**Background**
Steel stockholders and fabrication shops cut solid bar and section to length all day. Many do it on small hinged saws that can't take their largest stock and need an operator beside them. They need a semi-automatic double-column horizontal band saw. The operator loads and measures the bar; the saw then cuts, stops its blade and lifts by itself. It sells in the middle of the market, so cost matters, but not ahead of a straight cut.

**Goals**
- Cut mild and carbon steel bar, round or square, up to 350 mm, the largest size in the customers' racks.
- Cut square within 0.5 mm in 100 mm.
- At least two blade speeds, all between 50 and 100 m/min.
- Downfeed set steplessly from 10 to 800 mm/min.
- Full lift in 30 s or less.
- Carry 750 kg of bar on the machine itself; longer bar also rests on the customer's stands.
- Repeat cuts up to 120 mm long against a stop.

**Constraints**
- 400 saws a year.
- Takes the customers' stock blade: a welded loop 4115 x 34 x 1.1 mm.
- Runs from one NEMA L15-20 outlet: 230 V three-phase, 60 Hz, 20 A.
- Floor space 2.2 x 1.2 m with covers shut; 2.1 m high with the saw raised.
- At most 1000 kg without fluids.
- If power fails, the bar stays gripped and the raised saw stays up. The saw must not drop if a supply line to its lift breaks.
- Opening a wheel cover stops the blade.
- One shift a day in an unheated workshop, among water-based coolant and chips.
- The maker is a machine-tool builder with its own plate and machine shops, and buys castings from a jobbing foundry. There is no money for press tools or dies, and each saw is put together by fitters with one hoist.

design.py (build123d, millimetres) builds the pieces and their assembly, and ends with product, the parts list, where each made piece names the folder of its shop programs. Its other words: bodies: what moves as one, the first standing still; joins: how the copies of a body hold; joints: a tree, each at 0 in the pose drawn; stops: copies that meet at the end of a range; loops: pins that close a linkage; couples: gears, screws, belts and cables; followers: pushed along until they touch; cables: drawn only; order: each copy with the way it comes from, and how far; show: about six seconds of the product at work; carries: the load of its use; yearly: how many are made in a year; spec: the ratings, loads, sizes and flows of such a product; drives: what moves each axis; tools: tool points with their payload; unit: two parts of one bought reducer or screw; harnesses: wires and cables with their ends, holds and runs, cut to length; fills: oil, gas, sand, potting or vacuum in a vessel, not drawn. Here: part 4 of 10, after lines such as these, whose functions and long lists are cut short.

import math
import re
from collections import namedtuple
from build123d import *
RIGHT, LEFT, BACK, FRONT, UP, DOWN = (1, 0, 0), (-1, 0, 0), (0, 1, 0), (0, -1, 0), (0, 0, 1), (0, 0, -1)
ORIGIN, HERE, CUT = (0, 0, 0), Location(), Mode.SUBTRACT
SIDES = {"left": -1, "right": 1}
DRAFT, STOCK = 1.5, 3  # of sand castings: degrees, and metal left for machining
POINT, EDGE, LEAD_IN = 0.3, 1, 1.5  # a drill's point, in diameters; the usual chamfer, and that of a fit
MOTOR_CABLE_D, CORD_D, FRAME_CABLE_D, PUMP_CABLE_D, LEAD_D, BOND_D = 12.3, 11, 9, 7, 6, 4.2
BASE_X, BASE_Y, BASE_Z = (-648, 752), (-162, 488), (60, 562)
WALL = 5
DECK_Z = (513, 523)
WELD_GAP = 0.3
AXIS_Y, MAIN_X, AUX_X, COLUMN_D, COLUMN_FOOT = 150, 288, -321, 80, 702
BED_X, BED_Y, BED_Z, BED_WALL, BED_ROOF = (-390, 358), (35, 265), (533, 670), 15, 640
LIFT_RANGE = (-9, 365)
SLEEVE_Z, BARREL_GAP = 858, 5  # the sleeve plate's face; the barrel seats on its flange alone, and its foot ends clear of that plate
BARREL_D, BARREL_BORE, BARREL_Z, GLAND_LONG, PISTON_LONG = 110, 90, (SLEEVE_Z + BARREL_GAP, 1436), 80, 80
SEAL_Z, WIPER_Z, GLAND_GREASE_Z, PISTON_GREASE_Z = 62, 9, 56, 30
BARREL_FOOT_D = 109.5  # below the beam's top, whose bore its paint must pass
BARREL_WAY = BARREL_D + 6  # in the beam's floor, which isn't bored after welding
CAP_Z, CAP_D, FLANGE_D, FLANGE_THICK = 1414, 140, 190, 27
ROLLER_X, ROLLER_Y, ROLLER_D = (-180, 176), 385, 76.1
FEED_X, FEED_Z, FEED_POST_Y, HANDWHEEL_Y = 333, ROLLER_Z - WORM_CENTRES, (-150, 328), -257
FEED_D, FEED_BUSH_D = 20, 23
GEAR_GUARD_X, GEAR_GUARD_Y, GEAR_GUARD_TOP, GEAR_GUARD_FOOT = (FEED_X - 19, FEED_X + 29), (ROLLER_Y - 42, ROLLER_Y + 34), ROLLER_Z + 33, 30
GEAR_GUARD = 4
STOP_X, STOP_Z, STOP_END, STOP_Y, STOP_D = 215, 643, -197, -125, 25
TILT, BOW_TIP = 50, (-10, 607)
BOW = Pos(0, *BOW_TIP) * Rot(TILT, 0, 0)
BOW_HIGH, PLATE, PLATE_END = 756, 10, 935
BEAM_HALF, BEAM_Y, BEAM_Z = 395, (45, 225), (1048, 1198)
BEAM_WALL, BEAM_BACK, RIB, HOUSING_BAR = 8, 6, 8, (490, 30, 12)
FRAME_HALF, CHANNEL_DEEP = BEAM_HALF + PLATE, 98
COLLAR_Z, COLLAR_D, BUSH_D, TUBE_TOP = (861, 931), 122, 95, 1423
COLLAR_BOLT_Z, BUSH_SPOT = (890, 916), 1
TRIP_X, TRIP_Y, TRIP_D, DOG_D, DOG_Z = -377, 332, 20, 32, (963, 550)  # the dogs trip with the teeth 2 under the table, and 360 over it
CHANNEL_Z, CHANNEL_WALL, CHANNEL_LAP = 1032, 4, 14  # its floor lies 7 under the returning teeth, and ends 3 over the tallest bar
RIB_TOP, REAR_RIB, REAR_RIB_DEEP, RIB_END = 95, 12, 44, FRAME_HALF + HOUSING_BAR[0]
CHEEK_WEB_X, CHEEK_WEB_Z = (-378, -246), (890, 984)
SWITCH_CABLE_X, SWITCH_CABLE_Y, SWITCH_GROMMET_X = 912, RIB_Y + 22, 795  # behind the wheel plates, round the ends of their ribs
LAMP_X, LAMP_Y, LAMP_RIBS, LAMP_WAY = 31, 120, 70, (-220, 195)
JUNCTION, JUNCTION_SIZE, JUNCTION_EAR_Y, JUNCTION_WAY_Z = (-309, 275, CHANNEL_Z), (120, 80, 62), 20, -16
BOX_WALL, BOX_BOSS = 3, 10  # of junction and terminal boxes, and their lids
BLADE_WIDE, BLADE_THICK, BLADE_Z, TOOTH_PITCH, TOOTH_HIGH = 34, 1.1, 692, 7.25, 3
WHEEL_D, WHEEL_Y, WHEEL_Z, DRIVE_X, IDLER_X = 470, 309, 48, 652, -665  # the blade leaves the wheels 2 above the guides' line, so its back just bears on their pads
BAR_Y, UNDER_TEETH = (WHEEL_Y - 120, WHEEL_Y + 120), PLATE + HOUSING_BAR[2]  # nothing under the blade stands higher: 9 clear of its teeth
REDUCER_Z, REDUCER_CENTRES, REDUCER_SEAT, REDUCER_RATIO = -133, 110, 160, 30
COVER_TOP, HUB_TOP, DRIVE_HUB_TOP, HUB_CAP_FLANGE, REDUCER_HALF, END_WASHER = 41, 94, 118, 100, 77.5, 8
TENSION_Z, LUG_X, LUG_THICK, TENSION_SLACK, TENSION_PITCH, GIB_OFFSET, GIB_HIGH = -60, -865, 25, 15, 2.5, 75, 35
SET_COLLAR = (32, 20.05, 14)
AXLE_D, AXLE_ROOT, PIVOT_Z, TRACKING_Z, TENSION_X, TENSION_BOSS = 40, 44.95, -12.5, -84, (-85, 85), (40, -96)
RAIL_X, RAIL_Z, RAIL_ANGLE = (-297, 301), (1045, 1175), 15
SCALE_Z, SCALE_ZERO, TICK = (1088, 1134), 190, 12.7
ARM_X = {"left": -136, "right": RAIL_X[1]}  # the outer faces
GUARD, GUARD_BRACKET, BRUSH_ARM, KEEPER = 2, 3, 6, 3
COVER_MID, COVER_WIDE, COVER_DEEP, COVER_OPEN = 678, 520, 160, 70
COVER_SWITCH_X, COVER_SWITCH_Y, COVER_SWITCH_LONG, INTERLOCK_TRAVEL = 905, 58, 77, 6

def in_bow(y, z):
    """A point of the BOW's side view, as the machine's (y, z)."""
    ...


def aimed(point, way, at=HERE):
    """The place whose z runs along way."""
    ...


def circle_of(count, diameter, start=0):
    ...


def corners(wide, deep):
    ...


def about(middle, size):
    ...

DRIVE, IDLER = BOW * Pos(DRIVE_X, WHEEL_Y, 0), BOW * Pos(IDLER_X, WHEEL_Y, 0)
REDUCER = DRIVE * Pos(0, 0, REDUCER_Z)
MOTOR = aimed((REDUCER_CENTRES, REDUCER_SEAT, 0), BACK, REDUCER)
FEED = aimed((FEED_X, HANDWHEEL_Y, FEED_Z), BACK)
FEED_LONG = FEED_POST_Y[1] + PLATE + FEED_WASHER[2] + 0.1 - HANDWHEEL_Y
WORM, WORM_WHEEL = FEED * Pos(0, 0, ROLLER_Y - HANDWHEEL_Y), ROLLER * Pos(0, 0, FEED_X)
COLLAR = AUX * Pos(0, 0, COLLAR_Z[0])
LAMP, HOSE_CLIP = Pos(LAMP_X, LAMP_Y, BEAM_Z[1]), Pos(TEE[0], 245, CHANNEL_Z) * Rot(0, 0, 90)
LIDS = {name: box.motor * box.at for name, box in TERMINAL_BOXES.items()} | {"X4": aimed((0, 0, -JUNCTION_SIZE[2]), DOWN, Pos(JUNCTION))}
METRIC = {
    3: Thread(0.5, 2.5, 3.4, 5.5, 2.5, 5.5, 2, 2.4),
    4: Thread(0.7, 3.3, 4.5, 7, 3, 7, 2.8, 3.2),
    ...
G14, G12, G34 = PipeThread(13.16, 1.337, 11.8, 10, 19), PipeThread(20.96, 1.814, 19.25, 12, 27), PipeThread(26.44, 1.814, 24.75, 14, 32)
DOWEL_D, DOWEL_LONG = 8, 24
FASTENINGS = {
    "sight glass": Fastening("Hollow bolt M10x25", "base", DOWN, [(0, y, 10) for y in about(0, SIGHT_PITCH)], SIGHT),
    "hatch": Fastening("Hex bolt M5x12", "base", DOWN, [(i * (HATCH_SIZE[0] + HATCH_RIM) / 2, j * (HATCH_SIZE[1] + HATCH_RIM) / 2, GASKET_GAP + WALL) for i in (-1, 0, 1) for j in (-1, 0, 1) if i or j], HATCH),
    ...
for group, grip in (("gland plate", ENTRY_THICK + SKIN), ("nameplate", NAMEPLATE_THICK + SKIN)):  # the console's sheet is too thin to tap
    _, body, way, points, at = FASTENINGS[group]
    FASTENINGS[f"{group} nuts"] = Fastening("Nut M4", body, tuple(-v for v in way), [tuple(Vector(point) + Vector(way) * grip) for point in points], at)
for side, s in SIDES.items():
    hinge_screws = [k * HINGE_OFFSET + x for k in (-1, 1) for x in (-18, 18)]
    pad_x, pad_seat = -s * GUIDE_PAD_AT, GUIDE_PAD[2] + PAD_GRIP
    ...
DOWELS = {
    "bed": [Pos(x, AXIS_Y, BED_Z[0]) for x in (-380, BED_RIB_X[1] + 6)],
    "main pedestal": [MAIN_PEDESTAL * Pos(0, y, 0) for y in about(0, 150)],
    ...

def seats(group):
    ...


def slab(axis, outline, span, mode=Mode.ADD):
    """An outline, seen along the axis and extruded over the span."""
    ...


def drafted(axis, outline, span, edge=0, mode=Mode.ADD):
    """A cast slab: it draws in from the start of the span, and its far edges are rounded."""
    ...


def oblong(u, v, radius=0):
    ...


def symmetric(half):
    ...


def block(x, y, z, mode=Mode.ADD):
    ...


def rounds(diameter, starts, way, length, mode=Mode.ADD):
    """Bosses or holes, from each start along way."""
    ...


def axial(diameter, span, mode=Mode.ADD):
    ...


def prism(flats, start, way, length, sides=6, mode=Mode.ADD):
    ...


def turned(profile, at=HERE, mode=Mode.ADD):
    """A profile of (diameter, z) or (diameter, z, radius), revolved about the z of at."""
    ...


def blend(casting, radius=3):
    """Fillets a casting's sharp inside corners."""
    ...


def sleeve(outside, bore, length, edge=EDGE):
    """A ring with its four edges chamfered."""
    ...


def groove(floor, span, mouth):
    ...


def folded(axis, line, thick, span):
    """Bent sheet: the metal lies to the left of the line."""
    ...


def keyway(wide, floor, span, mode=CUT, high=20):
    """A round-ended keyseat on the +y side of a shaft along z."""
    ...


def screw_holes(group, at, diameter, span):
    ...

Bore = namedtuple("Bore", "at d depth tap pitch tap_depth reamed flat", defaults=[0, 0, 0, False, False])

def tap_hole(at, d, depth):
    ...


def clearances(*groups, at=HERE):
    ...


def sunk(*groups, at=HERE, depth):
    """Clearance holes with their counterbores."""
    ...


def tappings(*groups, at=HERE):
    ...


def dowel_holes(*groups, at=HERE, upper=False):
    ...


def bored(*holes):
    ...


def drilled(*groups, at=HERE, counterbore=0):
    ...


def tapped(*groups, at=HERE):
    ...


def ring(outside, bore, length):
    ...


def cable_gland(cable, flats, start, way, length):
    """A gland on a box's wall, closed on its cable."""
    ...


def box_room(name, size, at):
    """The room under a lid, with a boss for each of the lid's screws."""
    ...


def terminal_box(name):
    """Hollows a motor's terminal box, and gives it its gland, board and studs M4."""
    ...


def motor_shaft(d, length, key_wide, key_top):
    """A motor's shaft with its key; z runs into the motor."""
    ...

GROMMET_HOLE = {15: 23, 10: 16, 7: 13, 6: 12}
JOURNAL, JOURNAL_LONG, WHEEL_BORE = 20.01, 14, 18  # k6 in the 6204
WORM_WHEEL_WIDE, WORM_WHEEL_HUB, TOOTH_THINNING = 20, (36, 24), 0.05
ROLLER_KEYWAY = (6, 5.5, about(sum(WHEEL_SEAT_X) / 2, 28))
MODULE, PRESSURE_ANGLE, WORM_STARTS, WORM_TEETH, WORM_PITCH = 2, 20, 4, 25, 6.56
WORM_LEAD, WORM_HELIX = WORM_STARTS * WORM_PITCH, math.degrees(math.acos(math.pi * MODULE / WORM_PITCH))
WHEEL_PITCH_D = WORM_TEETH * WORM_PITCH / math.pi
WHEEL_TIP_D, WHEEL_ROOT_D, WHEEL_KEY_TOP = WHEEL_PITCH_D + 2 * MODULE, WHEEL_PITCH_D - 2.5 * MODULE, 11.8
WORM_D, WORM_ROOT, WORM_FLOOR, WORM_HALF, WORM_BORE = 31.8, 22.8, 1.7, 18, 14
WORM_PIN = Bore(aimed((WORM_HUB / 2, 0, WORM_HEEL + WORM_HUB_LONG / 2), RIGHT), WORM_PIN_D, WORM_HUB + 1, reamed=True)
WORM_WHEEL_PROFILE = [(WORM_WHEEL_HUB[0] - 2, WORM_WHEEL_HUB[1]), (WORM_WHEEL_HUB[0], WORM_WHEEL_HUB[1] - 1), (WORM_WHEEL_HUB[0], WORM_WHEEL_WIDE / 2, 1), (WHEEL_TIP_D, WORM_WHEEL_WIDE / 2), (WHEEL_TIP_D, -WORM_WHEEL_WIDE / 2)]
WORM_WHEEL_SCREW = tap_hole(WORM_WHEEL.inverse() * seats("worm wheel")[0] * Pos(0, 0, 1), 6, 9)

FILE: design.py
def tooth_gap(z):
    """The section of the gap on the wheel's x, where the helix has carried it at that z."""
    pressure = math.atan(math.tan(math.radians(PRESSURE_ANGLE)) / math.cos(math.radians(WORM_HELIX)))
    base, twist = WHEEL_PITCH_D * math.cos(pressure), 2 * z * math.tan(math.radians(WORM_HELIX)) / WHEEL_PITCH_D

    def on_flank(d):
        roll = math.acos(min(1, base / d))
        half = math.pi / (2 * WORM_TEETH) + TOOTH_THINNING / WHEEL_PITCH_D + math.tan(roll) - roll - math.tan(pressure) + pressure
        return d / 2 * math.cos(half), d / 2 * math.sin(half)

    foot, *involute = [on_flank(d) for d in (WHEEL_ROOT_D, base, base + 1, WHEEL_PITCH_D, WHEEL_TIP_D - MODULE, WHEEL_TIP_D + 1)]
    with BuildSketch(Plane(Pos(0, 0, z) * Rot(0, 0, math.degrees(twist)))) as gap:
        with BuildLine():
            Polyline((foot[0], 0), foot, involute[0])
            Spline(*involute)
            Line(involute[-1], (involute[-1][0], 0))
            mirror(about=Plane.XZ)
        make_face()
    return gap.sketch


def make_worm_wheel():
    low, top = -WORM_WHEEL_WIDE / 2, WORM_WHEEL_HUB[1]
    with BuildPart() as piece:
        turned([(WHEEL_BORE, top), *WORM_WHEEL_PROFILE, (WHEEL_BORE, low)])
        gap = loft([tooth_gap(z) for z in (low - 1, 0, 1 - low)], mode=Mode.PRIVATE)
        with PolarLocations(0, WORM_TEETH, 90):
            add(gap, mode=CUT)
        block(about(0, ROLLER_KEYWAY[0]), (0, WHEEL_KEY_TOP), (low, top), CUT)
        bored(WORM_WHEEL_SCREW)
    return piece.part


def make_gear_guard():  # keeps fingers and chips from the worm
    (left, right), top, deck = GEAR_GUARD_X, GEAR_GUARD_TOP, DECK_Z[1]
    with BuildPart() as piece:
        folded("y", [(left, top - 21), (left, top), (right, top), (right, deck), (right + GEAR_GUARD_FOOT, deck)], GEAR_GUARD, GEAR_GUARD_Y)
        drilled("gear guard")
    return piece.part


FEED_NECK, FEED_END = WORM_BORE - 0.02, ROLLER_Y + WORM_HALF - HANDWHEEL_Y  # h7
FEED_PROFILE = [(0, -25), (FEED_NECK - 1, -25), (FEED_NECK, -24.5), (FEED_NECK, 0), (FEED_D, 0), (FEED_D, FEED_LONG - 1), (FEED_D - 2, FEED_LONG), (FEED_NECK, FEED_LONG), (FEED_NECK, FEED_END - 0.5), (FEED_NECK - 1, FEED_END), (0, FEED_END)]
FEED_KEYWAY, FEED_PIN = (5, 4, about(-12.5, 20)), WORM_PIN._replace(at=FEED.inverse() * WORM * WORM_PIN.at)


def make_feed_shaft():
    with BuildPart() as piece:
        turned(FEED_PROFILE)
        keyway(*FEED_KEYWAY)
        tapped("handwheel", at=FEED)
        bored(FEED_PIN)
    return piece.part


def make_feed_bush():  # ISO 3547
    return ring(FEED_BUSH_D + 0.05, FEED_D + 0.07, PLATE)


def make_handwheel():
    with BuildPart() as piece:
        turned([(102, -44, 2), (125, -44, 3), (125, -20, 6), (98, -20, 6)])
        turned([(0, 0), (30, 0), (36, -30), (0, -30)])
        with BuildSketch(Plane.XZ) as spoke:
            Polygon((12, -6), (12, -20), (53, -39), (53, -28), align=None)
        one = extrude(spoke.sketch, 7, both=True, mode=Mode.PRIVATE)
        with PolarLocations(0, 3, 205):
            add(one)
        turned([(0, -40), (12, -40), (12, -47), (18, -47), (23, -105, 4), (0, -105)], Rot(0, 0, 205) * Pos(47, 0, 0))  # grip
        axial(14, (-26, 0), CUT)
        axial(METRIC[5].hole, (-30, 0), CUT)
        block((-2.5, 2.5), (0, 9.3), (-26, 0), CUT)
    return piece.part


STOP_LONG, STOP_STUD, STOP_RELIEF, STOP_FIT, STOP_HUB = BED_Y[0] - STOP_END, 19, (13, 3), STOP_D - 0.06, 50
STOP_PROFILE = [(0, -STOP_STUD), (13, -STOP_STUD), (16, 1.5 - STOP_STUD), (16, 0), (STOP_FIT, 0), (STOP_FIT, STOP_LONG - LEAD_IN), (STOP_FIT - 2 * LEAD_IN, STOP_LONG), (0, STOP_LONG)]
TOMMY_HOLE = Bore(aimed((STOP_D / 2, 0, 15), RIGHT), 6, STOP_D + 1)  # to tighten it
STOP_ARM_AT, STOP_BORE = Pos(STOP_X, STOP_Y, STOP_Z), Bore(aimed(ORIGIN, BACK), STOP_D, STOP_HUB + 3, reamed=True)


def make_stop_rod():
    with BuildPart() as piece:
        turned(STOP_PROFILE)
        turned(oblong((STOP_RELIEF[0], 17), (-STOP_RELIEF[1], 0)), mode=CUT)
        bored(TOMMY_HOLE)
    return piece.part


def stop_arm_casting():
    with BuildPart() as piece:
        drafted("y", [(-19, 0), (19, 0), (10, 70, 22), (-116, 52, 10), (-116, 27.5, 10), (-19, 32, 6)], (STOCK, -16), 2)
        turned([(0, -STOCK), (45, -STOCK), (43.5, 24, 2), (42, 26), (40.5, STOP_HUB, 2), (0, STOP_HUB)], aimed(ORIGIN, FRONT))
        blend(piece)
    return piece.part


def make_stop_arm():
    with BuildPart() as piece:
        add(stop_arm_casting())
        split(bisect_by=Plane.XZ)
        bored(STOP_BORE)
        tapped("length stop", at=STOP_ARM_AT)
    return piece.part


# Saw frame: a beam, two cheeks, the channel for the blade's return and two wheel plates, welded and then machined
BEAM_X, BEAM_INSIDE, BARREL_SEAT = about(0, 2 * BEAM_HALF), (BEAM_Y[0] + PLATE, BEAM_Y[1] - BEAM_BACK), BARREL_D + 0.05
BEAM_FRONT_BORES = [*tappings("rail"), *dowel_holes("rail")]


def make_beam_front():
    with BuildPart() as piece:
        block(BEAM_X, (BEAM_Y[0], BEAM_INSIDE[0]), BEAM_Z)
        bored(*BEAM_FRONT_BORES)
    return piece.part


def make_beam_back():
    with BuildPart() as piece:
        block(BEAM_X, (BEAM_INSIDE[1], BEAM_Y[1]), BEAM_Z)
    return piece.part


def beam_flange(low, thick, barrel_way, cable_way):
    with BuildPart() as piece:
        block(BEAM_X, BEAM_INSIDE, (low, low + thick))
        for place, bore in (((MAIN_X, AXIS_Y), barrel_way), ((AUX_X, AXIS_Y), COLUMN_D + 20), (cable_way, GROMMET_HOLE[7])):
            rounds(bore, [(*place, low)], UP, thick, CUT)
        tapped("barrel", "lamp", "coolant tee", "beam clip")
    return piece.part


def make_beam_top():
    return beam_flange(BEAM_Z[1] - PLATE, PLATE, BARREL_SEAT, (LAMP_X, LAMP_Y))


def make_beam_floor():
    return beam_flange(BEAM_Z[0], BEAM_WALL, BARREL_WAY, LAMP_WAY)


def make_frame_cheek():
    run = WHEEL_Y + WHEEL_D / 2
    slot = [in_bow(run - 12, CHANNEL_DEEP), (*in_bow(run - 12, UNDER_TEETH), 6), (*in_bow(run + 12, UNDER_TEETH), 6), in_bow(run + 12, CHANNEL_DEEP)]
    rear = [in_bow(500, CHANNEL_DEEP), *slot, in_bow(BOW_HIGH, CHANNEL_DEEP), in_bow(BOW_HIGH, 0), in_bow(235, 0), in_bow(235, 78)]
    with BuildPart() as piece:
        slab("x", [(BEAM_Y[0], BEAM_Z[1]), (BEAM_Y[1], BEAM_Z[1]), (BEAM_Y[1], BEAM_Z[0] + 5), *rear, (BEAM_Y[0], 990, 250)], (0, PLATE))
        rounds(30, [(0, *in_bow(670, 55))], RIGHT, PLATE, CUT)  # for a shackle
        tapped("return guard", at=Pos(BEAM_HALF, 0, 0))
    return piece.part


CHANNEL_BORES = tappings("junction box", "switch cable", "motor cable", "hose clip")


def make_return_channel():  # it drains through the cheeks' slots
    heel = (CHANNEL_Z - BOW_TIP[1]) / math.sin(math.radians(TILT))
    line = [(BEAM_Y[1], BEAM_Z[0] + CHANNEL_LAP), (BEAM_Y[1], CHANNEL_Z), in_bow(heel, 0), in_bow(BOW_HIGH, 0), in_bow(BOW_HIGH, CHANNEL_DEEP)]
    with BuildPart() as piece:
        folded("x", line, CHANNEL_WALL, BEAM_X)
        bored(*CHANNEL_BORES)
    return piece.part


def make_return_guard():
    with BuildPart() as piece:
        block(about(0, 2 * COVER_MID - COVER_WIDE - 6), (505, BOW_HIGH), (CHANNEL_DEEP, CHANNEL_DEEP + GUARD))
        drilled("return guard", at=BOW)
    return piece.part


def wheel_plate_bores(side):
    return tappings(f"{side} hinge feet", f"{side} keeper", "switch cable", "motor cable", "frame cable", "cover switches", "gibs", at=BOW)


def wheel_plate(side):
    s = SIDES[side]
    outline = [(FRAME_HALF, BOW_HIGH), (FRAME_HALF, 90), (500, 90, 20), (500, 6), (PLATE_END, 6), (PLATE_END, BOW_HIGH)]
    slab("z", [(s * x, *rest) for x, *rest in outline], (0, PLATE))
    rounds(GROMMET_HOLE[6], [(s * SWITCH_GROMMET_X, COVER_SWITCH_Y, 0)], UP, PLATE, CUT)  # cable of the cover switch
    bored(*wheel_plate_bores(side))


def make_left_wheel_plate():
    with BuildPart() as piece:
        wheel_plate("left")
        slab("z", oblong((IDLER_X - 40, IDLER_X + 27.5 + TENSION_SLACK), about(WHEEL_Y, 60), 10), (0, PLATE), CUT)
    return piece.part


def make_right_wheel_plate():
    with BuildPart() as piece:
        wheel_plate("right")
        rounds(HOUSING_D + WELD_GAP, [(DRIVE_X, WHEEL_Y, 0)], UP, PLATE, CUT)
    return piece.part


def make_housing_rib():
    with BuildPart() as piece:
        slab("y", [(FRAME_HALF, PLATE), (RIB_END, PLATE), (RIB_END, 40), (770, RIB_TOP), (FRAME_HALF, RIB_TOP)], about(0, RIB))
    return piece.part


def make_channel_rib():  # joins the two housing ribs; coolant drains through its notches
    with BuildPart() as piece:
        block(BEAM_X, about(0, RIB), (CHANNEL_WALL, RIB_TOP))
        rounds(20, [(x, -RIB / 2, CHANNEL_WALL) for x in about(0, BEAM_HALF)], BACK, RIB, CUT)
    return piece.part


def make_housing_knee():  # leads the blade's pull past the cheek's slot into the beam; its toe lies under the wheel
    with BuildPart() as piece:
        slab("y", [(0, PLATE), (190, PLATE), (190, UNDER_TEETH), (76, UNDER_TEETH, 10), (50, CHANNEL_DEEP), (0, CHANNEL_DEEP)], about(0, PLATE))
    return piece.part


def make_rear_rib():  # behind each housing bar: the two keep the wheel upright under the blade's pull
    with BuildPart() as piece:
        slab("y", [(FRAME_HALF, 0), (RIB_END, 0), (RIB_END, -10), (-LUG_X, -REAR_RIB_DEEP), (FRAME_HALF + 50, -REAR_RIB_DEEP), (FRAME_HALF, -20)], about(0, REAR_RIB))
    return piece.part


def make_housing_bar():
    with BuildPart() as piece:
        Box(*HOUSING_BAR)
    return piece.part


def make_sleeve_plate():
    with BuildPart() as piece:
        block((-CAP_D / 2, BEAM_HALF - MAIN_X), (-CAP_D / 2, CAP_D / 2 + 5), (-PLATE, 0))
        axial(COLUMN_WAY, (-PLATE, 0), CUT)
    return piece.part


def make_sleeve_web():
    left, right, top, notch = -CAP_D / 2, BEAM_HALF - MAIN_X, BEAM_Z[0] - SLEEVE_Z, 31
    way = [(-notch, 0), (-notch, SEAT_HIGH + 9, 5), (notch, SEAT_HIGH + 9, 5), (notch, 0)]
    with BuildPart() as piece:
        slab("y", [(left, 0), *way, (right, 0), (right, top), (left, top)], (-PLATE, 0))
    return piece.part


def make_cheek_web():  # behind the left column, in the corner of cheek and beam
    (leg, end), (foot, low) = CHEEK_WEB_X, CHEEK_WEB_Z
    with BuildPart() as piece:
        slab("y", [(-BEAM_HALF, foot), (leg, foot), (leg, low, 30), (end, low, 6), (end, BEAM_Z[0]), (-BEAM_HALF, BEAM_Z[0])], (BEAM_Y[1] - PLATE, BEAM_Y[1]))
    return piece.part


SEAT_D, SEAT_BORE, SEAT_HIGH = CAP_D - 2, BARREL_FOOT_D + 0.05, 45


def make_sleeve_seat():
    with BuildPart() as piece:
        turned([(SEAT_BORE, 0), (SEAT_D, 0), (SEAT_D, SEAT_HIGH - LEAD_IN), (SEAT_D - 2 * LEAD_IN, SEAT_HIGH), (SEAT_BORE + 2 * LEAD_IN, SEAT_HIGH), (SEAT_BORE, SEAT_HIGH - LEAD_IN)])
    return piece.part


GUIDE_TAIL, GUIDE_NOSE, GUIDE_DEEP, COLUMN_WAY = -BEAM_HALF - AUX_X, 53, 60, COLUMN_D + 4
GUIDE_BRACKET = [(GUIDE_TAIL, -30), (-10, -GUIDE_NOSE, 50), (GUIDE_NOSE, -GUIDE_NOSE, 52), (GUIDE_NOSE, GUIDE_NOSE, 52), (-10, GUIDE_NOSE, 50), (GUIDE_TAIL, 30)]


def make_guide_bracket():
    with BuildPart() as piece:
        slab("z", GUIDE_BRACKET, (-GUIDE_DEEP, 0))
        axial(COLUMN_WAY, (-GUIDE_DEEP, 0), CUT)
    return piece.part


COLLAR_HIGH, COLLAR_FLAT = COLLAR_Z[1] - COLLAR_Z[0], 1 - COLLAR_D / 2
COLLAR_NIPPLE = aimed((0, COLLAR_D / 2, 32), BACK)
COLLAR_BORES = [*tappings("guide collar", "collar cap", at=COLLAR), tap_hole(COLLAR_NIPPLE, 6, 15)]


def make_guide_collar():
    with BuildPart() as piece:
        sleeve(COLLAR_D, BUSH_D, COLLAR_HIGH, LEAD_IN)
        block((-20, 20), (-COLLAR_D, COLLAR_FLAT), (0, COLLAR_HIGH), CUT)  # for the lock nuts
        bored(*COLLAR_BORES)
    return piece.part


def make_collar_cap():  # keeps the bush in
    with BuildPart() as piece:
        turned(oblong((COLUMN_WAY, COLLAR_D), (COLLAR_HIGH, COLLAR_HIGH + WALL)))
        drilled("collar cap", at=COLLAR)
    return piece.part


BUSH_FIT, BUSH_BORE, BUSH_SLIT = BUSH_D - 0.02, COLUMN_D + 0.04, 2.5
BUSH_WIPERS = [(COLUMN_D + 8, span) for span in ((WIPER_Z - 5, WIPER_Z), (COLLAR_HIGH - WIPER_Z, COLLAR_HIGH - WIPER_Z + 5))]
# The slit lies at the left, which bears no load. The grease groove is turned off centre: it feeds back and front, and runs out before the slit
BUSH_GROOVE, BUSH_GROOVE_OFFSET = (COLUMN_D + 2, about(COLLAR_NIPPLE.position.Z, 6)), 1.5
BUSH_FEED = Bore(aimed((0, BUSH_D / 2, COLLAR_NIPPLE.position.Z), BACK), 4, 9)
BUSH_SPOTS = [Bore(aimed((0, -BUSH_D / 2, z - COLLAR_Z[0]), FRONT), 8.5, BUSH_SPOT, flat=True) for z in COLLAR_BOLT_Z]  # the bolts' tips keep it from turning


def make_guide_bush():  # slit, so that the collar's two bolts take up its wear
    with BuildPart() as piece:
        sleeve(BUSH_FIT, BUSH_BORE, COLLAR_HIGH)
        for floor, span in BUSH_WIPERS:
            groove(floor, span, COLUMN_D)
        turned(oblong((0, BUSH_GROOVE[0]), BUSH_GROOVE[1]), Pos(BUSH_GROOVE_OFFSET, 0, 0), CUT)
        bored(BUSH_FEED, *BUSH_SPOTS)
        block((-BUSH_D, 0), about(0, BUSH_SLIT), (0, COLLAR_HIGH), CUT)
    return piece.part


TUBE_WALL, TUBE_LONG, TRIP_LONG = 3, TUBE_TOP - BEAM_Z[1] - GUARD, CHANNEL_Z - DECK_Z[1] + LIFT_RANGE[0] - 5


def make_column_tube():
    return ring(BARREL_D, BARREL_D - 2 * TUBE_WALL, TUBE_LONG)


def make_tube_lid():
    return ring(BARREL_D, 0, GUARD)


def make_trip_rod():  # bright bar h9
    return ring(TRIP_D - 0.03, 0, TRIP_LONG)


DOG_PROFILE, DOG_SCREW = [(TRIP_D + 4, 12), (DOG_D, 5), (DOG_D, -5), (TRIP_D + 4, -12)], tap_hole(aimed((0, -DOG_D / 2, 0), FRONT), 6, 7)


def make_trip_dog():
    with BuildPart() as piece:
        turned([(TRIP_D, DOG_PROFILE[0][1]), *DOG_PROFILE, (TRIP_D, DOG_PROFILE[-1][1])])
        bored(DOG_SCREW)
    return piece.part


JUNCTION_GLANDS = {  # x, y, the way out and the cable
    "X4": (-43, 40, BACK, FRAME_CABLE_D), "SQ3": (24, 40, BACK, LEAD_D), "SQ4": (44, 40, BACK, LEAD_D), "earth": (60, -4, RIGHT, BOND_D), "EL": (60, -23, RIGHT, PUMP_CABLE_D),
}
JUNCTION_GLAND_LONG, JUNCTION_STRIP_X, JUNCTION_PITCH = 14, (-14, 6), 5.2
JUNCTION_PINS = {pin: (5 - k) * JUNCTION_PITCH for k, pin in enumerate("1 2 3 4 5 6 7 8 PE 9 10".split())}


def make_junction_box():
    long, wide, deep = JUNCTION_SIZE
    with BuildPart() as piece:
        slab("z", oblong(about(0, long), about(0, wide), 2 * BOX_WALL), (-deep, 0))
        block(about(0, long + 30), about(JUNCTION_EAR_Y, 20), (-4, 0))
        box_room("X4", (long - 2 * BOX_WALL, wide - 2 * BOX_WALL, deep - BOX_WALL), aimed((0, 0, -deep), DOWN))
        for x, y, way, cable in JUNCTION_GLANDS.values():
            cable_gland(cable, 19 if cable > PUMP_CABLE_D else 15, (x, y, JUNCTION_WAY_Z), way, JUNCTION_GLAND_LONG)
        block(JUNCTION_STRIP_X, about(0, len(JUNCTION_PINS) * JUNCTION_PITCH + 2), (JUNCTION_WAY_Z - 10, -BOX_WALL))  # terminals
        for x, s in zip(JUNCTION_STRIP_X, (1, -1)):
            rounds(4.2, [(x, y, JUNCTION_WAY_Z) for y in JUNCTION_PINS.values()], (s, 0, 0), 3, CUT)
            rounds(3.6, [(x + 5 * s, y, JUNCTION_WAY_Z - 10) for y in JUNCTION_PINS.values()], UP, 3, CUT)
        drilled("junction box", at=Pos(JUNCTION))
    return piece.part


def make_p_clip(d):
    half = d / 2 + 0.5
    with BuildPart() as piece:
        folded("x", [(half + 15.5, 0), (half, 0), (half, -d), (-half, -d), (-half, 0)], 1, (-6, 6))
        rounds(METRIC[5].hole, [(0, half + 8.5, 0)], DOWN, 1, CUT)
    return piece.part


LAMP_NECK = [(0, 42), (-4, 134), (-12, 231), (-35, 293), (-76, 324), (-118, 331), (-163, 314), (-191, 279), (-202, 253)]
LAMP_LEAN = (0, -math.sin(math.radians(26)), -math.cos(math.radians(26)))
LAMP_HEAD, LENS, LAMP_BUSH = aimed((0, *LAMP_NECK[-1]), LAMP_LEAN), (68, 90), PLATE + 2


def make_work_lamp():
    with BuildPart() as piece:
        with BuildLine(Plane.YZ) as gooseneck:
            Spline(*LAMP_NECK, tangents=[(0, 1), LAMP_LEAN[1:]])
        with BuildSketch(Plane.XY.offset(LAMP_NECK[0][1])):
            Circle(8.5)
        sweep(path=gooseneck.line)
        with Locations(*[Plane(gooseneck.line @ (k / LAMP_RIBS), x_dir=RIGHT, z_dir=gooseneck.line % (k / LAMP_RIBS)) for k in range(2, LAMP_RIBS)]):
            Cylinder(9.5, 4)
        slab("z", oblong((-32, 32), (-32, 32), 3), (0, 17))
        turned([(0, 17), (60, 17), (58, 42, 16), (24, 42), (24, 48), (0, 48)])
        turned([(0, -3), (44, -3, 4), (50, 28), (66, 31, 3), (73, 72), (76, 72), (76, 94), (LENS[0], 94), LENS, (62, LENS[1]), (24, 60), (0, 60)], LAMP_HEAD)
        with Locations(LAMP_HEAD * Pos(0, 0, 52)), PolarLocations(35.5, 18):  # grip flutes
            Box(3, 4, 32, rotation=(0, 5, 0), mode=CUT)
        with Locations(LAMP_HEAD * Pos(0, 0, 77)), PolarLocations(38.7, 18):  # and the bezel's
            Box(3, 4, 12, mode=CUT)
        with Locations(LAMP_HEAD * Pos(0, 0, 14)), PolarLocations(25, 6, 30):  # flats on the neck
            Box(5, 24, 28, mode=CUT)
        block((-27, 27), (-32.5, -32), (2, 15))  # type plate
        axial(GROMMET_HOLE[7] - 1, (-LAMP_BUSH, 0))  # lines the hole for its lead
        drilled("lamp", at=LAMP, counterbore=35)
    return piece.part


def make_lamp_lens():
    return ring(LENS[0], 0, 3)


# Blade drive: motor, worm reducer, shaft on two ball bearings, wheel. Their z is the BOW's.
HOUSING_D, HOUSING_Z, HOUSING_FLANGE, HOUSING_WAY, REDUCER_SPIGOT = 135, (-61, 34), (200, -46), 82, (130, REDUCER_Z + REDUCER_HALF)
FRONT_SEAT, REAR_SEAT = (110, 3), (90, -35)  # housing seats 6310 and 6210; the rear ring floats
HOUSING_OUTSIDE = [(HOUSING_D - 2, HOUSING_Z[1]), (HOUSING_D, HOUSING_Z[1] - 1), (HOUSING_D, HOUSING_FLANGE[1], 3), HOUSING_FLANGE, (HOUSING_FLANGE[0], HOUSING_Z[0])]
HOUSING_BORES = [*clearances("reducer", at=DRIVE), *tappings("bearing cover", at=DRIVE)]


def make_bearing_housing():
    low, top = HOUSING_Z
    with BuildPart() as piece:
        turned([(HOUSING_WAY, top), *HOUSING_OUTSIDE, (HOUSING_WAY, low)])
        turned([(0, top), (FRONT_SEAT[0] + 2 * EDGE, top), (FRONT_SEAT[0], top - EDGE), FRONT_SEAT, (0, FRONT_SEAT[1])], mode=CUT)
        for d, floor in (REDUCER_SPIGOT, REAR_SEAT):
            axial(d, (low, floor), CUT)
        bored(*HOUSING_BORES)
    return piece.part


COVER_OUTSIDE = [(FRONT_SEAT[0] - 1, 30), (FRONT_SEAT[0] - 0.04, 30.5), (FRONT_SEAT[0] - 0.04, HOUSING_Z[1]), (HOUSING_D, HOUSING_Z[1]), (HOUSING_D, COVER_TOP)]
COVER_INSIDE = [(81, COVER_TOP), (80, COVER_TOP - 1), (80, HOUSING_Z[1]), (66, HOUSING_Z[1]), (66, 32), (98, 32), (98, 30)]


def make_bearing_cover():  # holds the 6310's outer ring, and the shaft seal
    with BuildPart() as piece:
        turned(COVER_OUTSIDE + COVER_INSIDE)
        drilled("bearing cover", at=DRIVE)
    return piece.part


def make_shaft_seal(bore, outside, wide):  # DIN 3760 A
    with BuildPart() as piece:
        turned([(bore + 1, 0), (outside + 0.1, 0), (outside + 0.1, wide), (outside - 4, wide), (outside - 4, 2), (bore + 5, 2), (bore + 5, wide - 1), (bore + 1, wide - 1), (bore, wide - 2)])
    return piece.part


SHAFT_Z, SHAFT_COLLAR, SHAFT_JOURNAL, SHAFT_TAIL, SHAFT_NOSE = (-206, DRIVE_HUB_TOP - 1), (62, 30, 42), 50.01, 41.98, 44.98  # k6, h7 and h7
SHAFT_REAR = [(SHAFT_TAIL - 2, SHAFT_Z[0]), (SHAFT_TAIL, SHAFT_Z[0] + 1), (SHAFT_TAIL, -55), (SHAFT_JOURNAL - 2, -55), (SHAFT_JOURNAL, -53), (SHAFT_JOURNAL, SHAFT_COLLAR[1])]
SHAFT_FRONT = [(SHAFT_NOSE - 2, SHAFT_Z[1]), (SHAFT_NOSE, SHAFT_Z[1] - 1), (SHAFT_NOSE, SHAFT_COLLAR[2]), (SHAFT_COLLAR[0] - 2, SHAFT_COLLAR[2]), (SHAFT_COLLAR[0], SHAFT_COLLAR[2] - 2), SHAFT_COLLAR[:2]]
WHEEL_KEYWAY, REDUCER_KEYWAY = (14, 17, about((SHAFT_COLLAR[2] + DRIVE_HUB_TOP) / 2, 70)), (12, 16, about(REDUCER_Z, 100))
SHAFT_RELIEF = (49.4, (SHAFT_COLLAR[1] - 2, SHAFT_COLLAR[1]))


def make_drive_shaft():
    with BuildPart() as piece:
        turned([(0, SHAFT_Z[0]), *SHAFT_REAR, *SHAFT_FRONT[::-1], (0, SHAFT_Z[1])])
        groove(*SHAFT_RELIEF, SHAFT_COLLAR[0])
        keyway(*WHEEL_KEYWAY)
        keyway(*REDUCER_KEYWAY)
        tapped("drive wheel", "drive shaft", at=DRIVE)
    return piece.part


DRIVE_SPACER = (60, 50.2, 38.5)


def make_drive_spacer():
    return ring(*DRIVE_SPACER)


def make_end_washer():
    return ring(56, METRIC[16].hole, END_WASHER)

# The wheels: a rim with chip grooves and a flange for the blade's back, a web with six holes, a hub
RIM_Z, WEB_Z, RIM_BACK, RIM_BORE, RIM_FLANGE = (WHEEL_Z - 13, WHEEL_Z + 24), (53, 65), WHEEL_Z + BLADE_WIDE / 2 + 0.5, WHEEL_D - 32, WHEEL_D + 12
WHEEL_PARTING = sum(WEB_Z) / 2
TREAD = [(WHEEL_D, RIM_Z[0] - STOCK), (WHEEL_D, RIM_BACK), (RIM_FLANGE, RIM_BACK), (RIM_FLANGE, RIM_Z[1] + STOCK)]
Hub = namedtuple("Hub", "d low top bore")
DRIVE_HUB, IDLER_HUB, HUB_KEYWAY = Hub(90, SHAFT_COLLAR[2], DRIVE_HUB_TOP, 45), Hub(112, 20, HUB_TOP, 72), 26.3  # keyed hub 45
TAPER_WIDE, TAPER_SEAT, TAPER_Z = 19.75, 79.97, 30  # 30208, its cups in N7
IDLER_INSIDE = [(TAPER_SEAT + 2, IDLER_HUB.low), (TAPER_SEAT, IDLER_HUB.low + 1.5), (TAPER_SEAT, TAPER_Z + TAPER_WIDE), (IDLER_HUB.bore, TAPER_Z + TAPER_WIDE)]
IDLER_INSIDE += [(IDLER_HUB.bore, HUB_TOP - TAPER_WIDE), (TAPER_SEAT, HUB_TOP - TAPER_WIDE), (TAPER_SEAT, HUB_TOP - 0.5), (TAPER_SEAT + 1, HUB_TOP)]
DRIVE_INSIDE = [(DRIVE_HUB.bore + 3, DRIVE_HUB.low), (DRIVE_HUB.bore, DRIVE_HUB.low + 1.5), (DRIVE_HUB.bore, DRIVE_HUB.top)]


def wheel_casting(hub):
    (low, top), ends = (RIM_Z[0] - STOCK, RIM_Z[1] + STOCK), (hub.low - STOCK, hub.top + STOCK)
    rim = [(RIM_BORE, low), (WHEEL_D + 2 * STOCK, low), (RIM_FLANGE + 2.5 * STOCK, WHEEL_PARTING), (RIM_FLANGE + 2 * STOCK, top), (RIM_BORE, top)]
    lower, upper = [[(0, end), (hub.d, end), (hub.d + 2, z, 6), (RIM_BORE - 1, z, 6)] for end, z in zip(ends, WEB_Z)]
    with BuildPart() as piece:
        turned(lower + rim + upper[::-1])
        for d, place in [(hub.bore - 3 * STOCK, (0, 0)), *[(90, place) for place in circle_of(6, 280, 30)]]:
            turned([(0, ends[0]), (d + 2.5, ends[0]), (d, WHEEL_PARTING), (d + 2.5, ends[1]), (0, ends[1])], Pos(place), CUT)
    return piece.part


def wheel_cuts(hub):
    """What is turned off the faces of hub and rim, and the chip grooves."""
    faces = [(span, ends) for span, (low, top) in (((20, hub.d + 10), (hub.low, hub.top)), ((RIM_BORE - 10, RIM_FLANGE + 20), RIM_Z)) for ends in ((low - 5, low), (top, top + 5))]
    return [oblong(*face) for face in faces] + [oblong((WHEEL_D - 2, WHEEL_D + 2), about(WHEEL_Z + z, 2)) for z in (-6, 2, 10)]


def band_wheel(hub, inside):
    add(wheel_casting(hub))
    for section in ([*TREAD, *[(2 * WHEEL_D, TREAD[k][1]) for k in (-1, 0)]], [(0, hub.low), *inside, (0, hub.top)], *wheel_cuts(hub)):
        turned(section, mode=CUT)


def make_drive_wheel():
    with BuildPart() as piece:
        band_wheel(DRIVE_HUB, DRIVE_INSIDE)
        block((0, HUB_KEYWAY), about(0, WHEEL_KEYWAY[0]), (DRIVE_HUB.low, DRIVE_HUB.top), CUT)
    return piece.part


def make_idler_wheel():
    with BuildPart() as piece:
        band_wheel(IDLER_HUB, IDLER_INSIDE)
        tapped("hub cap", at=IDLER)
    return piece.part


HUB_CAP_TOP, HUB_CAP_SEAT, HUB_CAP_D, HUB_SPIGOT, HUB_GASKET = HUB_TOP + 24, HUB_TOP + 0.8, IDLER_HUB.d - 2, TAPER_SEAT - 0.05, 1
HUB_CAP_OUTSIDE = [(70, HUB_CAP_TOP), (74, HUB_CAP_TOP - 2), (74, HUB_CAP_FLANGE, 2), (HUB_CAP_D, HUB_CAP_FLANGE), (HUB_CAP_D, HUB_CAP_SEAT), (HUB_SPIGOT, HUB_CAP_SEAT), (HUB_SPIGOT, HUB_TOP - 2)]
HUB_CAP_INSIDE = [(74, HUB_TOP - 2), (64, HUB_TOP + 3), (64, HUB_CAP_TOP - 7)]
HUB_NIPPLE = tap_hole(Pos(0, 0, HUB_CAP_TOP), 6, 8)


def make_hub_cap():
    with BuildPart() as piece:
        turned([(0, HUB_CAP_TOP), *HUB_CAP_OUTSIDE, *HUB_CAP_INSIDE, (0, HUB_CAP_INSIDE[-1][1])])
        bored(HUB_NIPPLE)
        drilled("hub cap", at=IDLER)
    return piece.part


def make_hub_gasket():  # keeps the grease in and the coolant out
    with BuildPart() as piece:
        add(ring(HUB_CAP_D, 81, HUB_GASKET))
        drilled("hub cap", at=IDLER * Pos(0, 0, HUB_TOP))
    return piece.part


def make_tab_washer():  # MB 8, one tab bent into the nut
    with BuildPart() as piece:
        turned(oblong((AXLE_D + 0.1, 50), (0, TAB_WASHER)))
        with PolarLocations(27, 13):
            Box(7, 5, TAB_WASHER, align=(Align.CENTER, Align.CENTER, Align.MIN))
        block((28, 30.5), (-2.5, 2.5), (0, 5))
        block((-2.9, 2.9), (TAB_KEYWAY[1] + 0.2, 22), (0, TAB_WASHER))
    return piece.part


def make_taper_cone():
    with BuildPart() as piece:
        turned([(AXLE_D, 0, 1.5), (58, 0), (73, 3.75), (66, 18), (AXLE_D, 18)])
    return piece.part


def make_taper_cup():
    with BuildPart() as piece:
        turned([(73.1, 3.75), (80, 3.75), (80, TAPER_WIDE), (66.1, TAPER_WIDE), (66.1, 18)])
    return piece.part


def make_reducer():  # worm box 110 with an IEC 100 B5 input
    worm = aimed((REDUCER_CENTRES, REDUCER_SEAT, 0), BACK)
    with BuildPart() as piece:
        slab("z", oblong((-127.5, 167.5), (-122, 118), 8), (-64, 64))
        for y in ((-122, -68), (68, 118)):  # feet
            for x in ((-127.5, -112), (152, 167.5)):
                slab("x", oblong(y, (-72, 72), 6), x)
        axial(200, (-72, 72))
        axial(REDUCER_SPIGOT[0], (-REDUCER_HALF, REDUCER_HALF))
        turned([(0, -45), (110, -45), (130, -15), (250, -15), (250, 0), (180, 0), (180, -5), (0, -5)], worm)
        with Locations((167.5, -18, 0)), GridLocations(1, 26, 1, 4):  # cooling ribs
            Box(10, 16, 130, mode=CUT)
        block((160, 167.5), (-68, 32), (-4, 4))  # the rib across them
        turned([(0, 0), (34, 0), (34, 11, 1), (26, 11), (26, 9), (22, 9), (22, 11), (0, 11)], aimed((160, 44, 0), RIGHT))  # oil plug in its boss
        prism(10, (167, 44, 0), RIGHT, 4, mode=CUT)
        for y, way in ((118, BACK), (-122, FRONT)):  # breather and drain
            prism(G14.flats, (-80, y, 35 * way[1]), way, 7)
        turned([(0, 7), (10, 7), (10, 12), (18, 12), (18, 22, 3), (0, 22)], aimed((-80, 118, 35), BACK))
        rounds(14, [(152, y, z) for y, z in corners(170, 115)], RIGHT, 16, CUT)
        turned([(0, -78), (80, -78), (80, -74), (60.2, -74), (60.2, -20.1), (174, -20.1), (174, 20.1), (60.2, 20.1), (60.2, 74), (80, 74), (80, 78), (0, 78)], mode=CUT)
        turned([(0, 0), (44.2, 0), (44.2, -69.9), (48, -69.9), (48, -250.1), (0, -250.1)], worm, CUT)
        tapped("reducer", at=REDUCER)
        screw_holes("motor", REDUCER, 14.5, (-30, 0))
    return piece.part


def make_reducer_wheel():
    with BuildPart() as piece:
        turned(oblong((42, 60), (-REDUCER_HALF, REDUCER_HALF)))
        turned(oblong((60, 172), (-20, 20)))
        block((-6, 6), (0, 24.3), (-REDUCER_HALF, REDUCER_HALF), CUT)
    return piece.part


def make_reducer_worm():
    with BuildPart() as piece:
        turned([(28, -5), (44, -5), (44, -70), (47, -70), (47, -250), (0, -250), (0, -60), (28, -60)])
        block((-4, 4), (0, 17.3), (-60, 0), CUT)
    return piece.part


RATING_PLATE, RATING_SIZE = Rot(0, 0, 50) * aimed((104, 0, 140), RIGHT), (30, 80)


def make_blade_motor():  # IEC 100L B5
    with BuildPart() as piece:
        turned([(28.4, -4), (180, -4), (180, 0), (250, 0), (250, 15, 3), (150, 15, 8), (150, 36), (180, 52), (180, 70), (174, 70), (174, 236), (216, 236), (216, 230), (220, 230), (220, 314, 14), (186, 335, 14), (0, 335), (0, 60), (34.4, 60), (34.4, 9.8), (28.4, 9.8)])
        with Locations((0, 0, 149)), PolarLocations(94, 32):  # fins
            Box(18, 4, 158)
        with BuildSketch(Plane.XY.offset(335)):  # the fan's grille
            for d in range(166, 40, -22):
                Circle(d / 2)
                Circle(d / 2 - 7, mode=CUT)
            with PolarLocations(0, 3, angular_range=180):
                Rectangle(170, 5, mode=CUT)
        extrude(amount=-8, mode=CUT)
        for turn in (0, 120, 240):  # the cowl's screws
            turned([(0, 108), (10, 108), (10, 113.5, 2), (0, 113.5)], Rot(0, 0, turn) * aimed((0, 0, 254), RIGHT))
        block((-42, 42), (80, 118), (98, 186))
        slab("y", oblong((-53, 53), (89, 195), 14), (118, 124))  # terminal box and its rim
        slab("y", oblong((-57, 57), (85, 199), 7), (124, 132))
        terminal_box("M1")
        rounds(24, [(80, 0, 136)], RIGHT, 32)  # lifting eye
        with Locations(aimed((128, 0, 136), BACK)):
            Torus(16, 4.5)
        with Locations(RATING_PLATE):
            Box(*RATING_SIZE, 8, align=(Align.CENTER, Align.CENTER, Align.MAX))
        screw_holes("motor", MOTOR, 14.5, (-15, 0))
    return piece.part


def make_blade_motor_lid():
    with BuildPart() as piece:
        slab("z", oblong(about(0, 106), about(0, 106), 14), (0, 30))
        fillet(piece.edges().group_by(Axis.Z)[-1], 8)
        slab("z", oblong(about(0, 98), about(0, 98), 24), (0, 24), CUT)
        rounds(11, FASTENINGS["M1 lid"].points, DOWN, 11)
        drilled("M1 lid", at=LIDS["M1"], counterbore=20)
    return piece.part


def make_rating_plate():
    with BuildPart() as piece:
        slab("z", oblong(*[about(0, size) for size in RATING_SIZE], 2), (0, 0.8))
    return piece.part


def make_blade_motor_shaft():
    return motor_shaft(28, 60, 8, 17)


TWIST_X = (IDLER_X + 40, DRIVE_X - 40)  # where the blade's twist ends


def on_cutting_run(x):
    """The blade's place at x: upright between the guides, and twisted from there to the tilt of each wheel."""
    # On the left it is drawn upright over the guide arm's whole travel
    share = max(0, (abs(x) - ARM_X["right"]) / (abs(TWIST_X[x > 0]) - ARM_X["right"]))
    y, z = in_bow(WHEEL_Y - (WHEEL_D + BLADE_THICK) / 2, WHEEL_Z)
    return Pos(x, y * share, BLADE_Z + (z - BLADE_Z) * share) * Rot(TILT * share, 0, 0)


def make_blade():
    middle, span, steps, edge = BOW * Pos((DRIVE_X + IDLER_X) / 2, WHEEL_Y, WHEEL_Z), DRIVE_X - IDLER_X, 6, -BLADE_WIDE / 2
    loop = SlotCenterToCenter(span, WHEEL_D + BLADE_THICK).wire()
    count, teeth = round(loop.length / TOOTH_PITCH), []
    for k in range(count):
        flat = middle * Plane(loop @ (k / count), x_dir=-(loop % (k / count)), z_dir=UP).location
        cutting = flat.position.Z < middle.position.Z and TWIST_X[0] < flat.position.X < TWIST_X[1]
        teeth.append((on_cutting_run(flat.position.X) if cutting else flat) * Pos(-TOOTH_PITCH / 2, 0, edge))
    with BuildPart() as gullet:
        slab("y", [(0, -1), (TOOTH_PITCH - 0.2, -1), (TOOTH_PITCH - 0.2, -0.2), (0, TOOTH_HIGH)], about(0, 2 * BLADE_THICK))
    with BuildPart() as piece:
        with BuildSketch(Plane(middle)):
            SlotCenterToCenter(span, WHEEL_D + 2 * BLADE_THICK)
            SlotCenterToCenter(span, WHEEL_D, mode=CUT)
            Rectangle(TWIST_X[1] - TWIST_X[0], WHEEL_D, align=(Align.CENTER, Align.MAX), mode=CUT)
        extrude(amount=BLADE_WIDE / 2, both=True)
        for start, end in zip(about(0, 2 * ARM_X["right"]), TWIST_X):
            for k in range(steps + 1):
                with BuildSketch(Plane(on_cutting_run(start + (end - start) * k / steps) * Plane.YZ.location)):
                    Rectangle(BLADE_THICK, BLADE_WIDE)
            loft()
        block(about(0, 2 * ARM_X["right"]), about(0, BLADE_THICK), about(BLADE_Z, BLADE_WIDE))
        with Locations(*teeth):  # evenly pitched and without their set
            add(gullet.part, mode=CUT)
    return piece.part


# Tensioner, behind the left wheel plate.
# The axle rocks on a pin in the slide, and two screws at its tail set the wheel's tilt, so that the blade tracks
TENSION_THICK, TENSION_WIDE, TENSION_WAY, PIVOT_D, PIVOT_LONG = 25, 119.9, 43, 16, 100
TENSION_PLATE, AXLE_SLOT = oblong(TENSION_X, about(0, TENSION_WIDE), 3), oblong(about(0, 49), about(0, 45), 22)
TENSION_BORES = [
    tap_hole(aimed((TENSION_X[0], 0, TENSION_Z), LEFT), 20, 66),
    Bore(aimed((TENSION_X[0], 0, TRACKING_Z), LEFT), METRIC[12].hole, 35),
    tap_hole(aimed((TENSION_X[0] + 35, 0, TRACKING_Z), LEFT), 12, 27),
    Bore(aimed((TENSION_BOSS[0] + 6, 0, TRACKING_Z), RIGHT), 22, 6, flat=True),
    tap_hole(aimed((TENSION_BOSS[0], 0, TRACKING_Z), RIGHT), 12, 20),
    Bore(aimed((0, TENSION_WIDE / 2, PIVOT_Z), BACK), PIVOT_D, TENSION_WIDE + 1, reamed=True),
]


def tension_slide_casting():
    with BuildPart() as piece:
        drafted("z", oblong((TENSION_X[0] - 20, TENSION_X[1] + STOCK), about(0, TENSION_WIDE + 2 * STOCK), 5), (STOCK, -TENSION_THICK - 2))
        drafted("z", oblong((TENSION_X[0] - 14, TENSION_BOSS[0] + 4.5), about(0, 76), 8), (STOCK, TENSION_BOSS[1] - STOCK))
        blend(piece)
        slab("y", [(2 * TENSION_X[0], STOCK), (TENSION_X[0] - 4, STOCK), (TENSION_X[0] - 2, TENSION_BOSS[1] - STOCK), (2 * TENSION_X[0], TENSION_BOSS[1] - STOCK)], BASE_Y, CUT)
    return piece.part


def tension_slide_core():
    with BuildPart() as core:
        turned([(0, 25), (38, 25), (40, STOCK), (34, TENSION_BOSS[1] - 25), (0, TENSION_BOSS[1] - 25)])
    return core.part


def make_tension_slide():
    with BuildPart() as piece:
        add(tension_slide_casting())
        slab("z", TENSION_PLATE, (TENSION_BOSS[1], 0), Mode.INTERSECT)
        for s in (-1, 1):
            block(TENSION_X, (s * TENSION_WAY, s * TENSION_WIDE), (TENSION_BOSS[1], -TENSION_THICK), CUT)
        slab("z", AXLE_SLOT, (TENSION_BOSS[1], 0), CUT)
        bored(*TENSION_BORES)
    return piece.part


GIB_X, GIB_Y, GIB_STEP, GIB_AT = (-105, 105), (-30, 15), (-15, -TENSION_THICK - 0.1), IDLER * Pos(0, GIB_OFFSET, 0)


def make_tension_gib():
    with BuildPart() as piece:
        block(GIB_X, GIB_Y, (-GIB_HIGH, 0))
        block(GIB_X, (GIB_Y[0], GIB_STEP[0]), (GIB_STEP[1], 0), CUT)
        drilled("gibs", at=GIB_AT)
    return piece.part


LUG_HOLE = Bore(aimed((0, 0, TENSION_Z), LEFT), 20.5, LUG_THICK + 1)


def make_tension_lug():  # a bridge between the rear ribs
    half = BAR_Y[1] - WHEEL_Y - REAR_RIB / 2
    with BuildPart() as piece:
        slab("x", symmetric([(half, 0), (half, 6 - REAR_RIB_DEEP), (26, TENSION_Z - 26, 12)]), (0, LUG_THICK))
        bored(LUG_HOLE)
    return piece.part


SCREW_D, SCREW_THREAD, SCREW_FLATS, SCREW_HEXAGON, THRUST_D, THRUST_WIDE = 20, (-150, -70), 22, (25, 55), 40, 14
SCREW_PROFILE = [(SCREW_D - 4, SCREW_THREAD[0]), (SCREW_D, SCREW_THREAD[0] + 2), (SCREW_D, THRUST_WIDE), (THRUST_D, THRUST_WIDE), (THRUST_D, SCREW_HEXAGON[0] - 2), (THRUST_D - 4, SCREW_HEXAGON[0])]
SCREW_BLANK = [(SCREW_FLATS - 1, SCREW_HEXAGON[1]), (SCREW_FLATS + 4, SCREW_HEXAGON[1] - 2.5), (SCREW_FLATS + 4, SCREW_HEXAGON[0])]


def make_tension_screw():
    with BuildPart() as piece:
        prism(SCREW_FLATS, (0, 0, SCREW_HEXAGON[0]), UP, SCREW_HEXAGON[1] - SCREW_HEXAGON[0])
        turned([(0, SCREW_HEXAGON[1]), *SCREW_BLANK, (0, SCREW_HEXAGON[0])], mode=Mode.INTERSECT)
        turned([(0, SCREW_THREAD[0]), *SCREW_PROFILE, (0, SCREW_HEXAGON[0])])
    return piece.part


def make_thrust_washer():  # half of a 51204
    with BuildPart() as piece:
        sleeve(THRUST_D, SCREW_D + 0.2, THRUST_WIDE / 2, 0.6)
    return piece.part


SET_COLLAR_SCREW = tap_hole(aimed((0, SET_COLLAR[0] / 2, SET_COLLAR[2] / 2), BACK), 6, 7)


def make_set_collar():
    with BuildPart() as piece:
        add(ring(*SET_COLLAR))
        bored(SET_COLLAR_SCREW)
    return piece.part


AXLE_TOP, AXLE_PITCH, AXLE_SEAT, AXLE_COLLAR, TAB_WASHER = HUB_TOP + 13, 1.5, AXLE_D - 0.01, (55, 12), 1.25  # the cones slide on h6
AXLE_FRONT = [(AXLE_D - 3, AXLE_TOP), (AXLE_SEAT, AXLE_TOP - 1.5), (AXLE_SEAT, TAPER_Z), (AXLE_COLLAR[0] - 2, TAPER_Z), (AXLE_COLLAR[0], TAPER_Z - 2), AXLE_COLLAR]
AXLE_REAR = [(AXLE_ROOT - 2, TENSION_BOSS[1]), (AXLE_ROOT, TENSION_BOSS[1] + 1), (AXLE_ROOT, AXLE_COLLAR[1], 3)]
AXLE_THREAD, AXLE_RELIEF, TAB_KEYWAY = (HUB_TOP - 2, AXLE_TOP), (39.4, (TAPER_Z, TAPER_Z + 2)), (6, 17.5, (HUB_TOP - 5, AXLE_TOP + 5))
AXLE_PIVOT = Bore(aimed((0, AXLE_ROOT / 2, PIVOT_Z), BACK), PIVOT_D, AXLE_ROOT + 1, reamed=True)


def make_idler_axle():
    with BuildPart() as piece:
        turned([(0, AXLE_TOP), *AXLE_FRONT, *AXLE_REAR[::-1], (0, TENSION_BOSS[1])])
        groove(*AXLE_RELIEF, AXLE_ROOT)
        keyway(*TAB_KEYWAY)
        bored(AXLE_PIVOT)
    return piece.part


# Rail, arms and blade guides
def flank(y):
    """How far the rail's flank has drawn in at that depth."""
    return y * math.tan(math.radians(RAIL_ANGLE))


RAIL_SECTION = [(0, RAIL_Z[0]), (BEAM_Y[0], RAIL_Z[0] + flank(BEAM_Y[0])), (BEAM_Y[0], RAIL_Z[1] - flank(BEAM_Y[0])), (0, RAIL_Z[1])]
ARM_DOWEL = Bore(DOWELS["fixed arm"][0] * Pos(0, 0, 40), DOWEL_D, 40 + DOWEL_LONG / 2 + 1, reamed=True)  # reamed through arm and rail
RAIL_BORES = [*sunk("rail", depth=13), Bore(seats("arm stop")[0] * Pos(0, 0, 6), 14, 6, flat=True), *tappings("arm stop"), *dowel_holes("rail", upper=True), ARM_DOWEL]
SCALE_Y, TICK_WIDE = (1, 3), 0.8
TICK_ROWS = [  # inches and half inches, along both edges: the first tick's x, its span and the count
    (SCALE_ZERO - first * TICK, (z, z + way * length), 20 - first) for first, length in ((0, 13), (1, 8)) for z, way in ((SCALE_Z[0] + 3, 1), (SCALE_Z[1] - 3, -1))
]


def make_guide_rail():
    with BuildPart() as piece:
        slab("x", RAIL_SECTION, RAIL_X)
        block(RAIL_X, (0, SCALE_Y[1]), SCALE_Z, CUT)
        bored(*RAIL_BORES)
    return piece.part
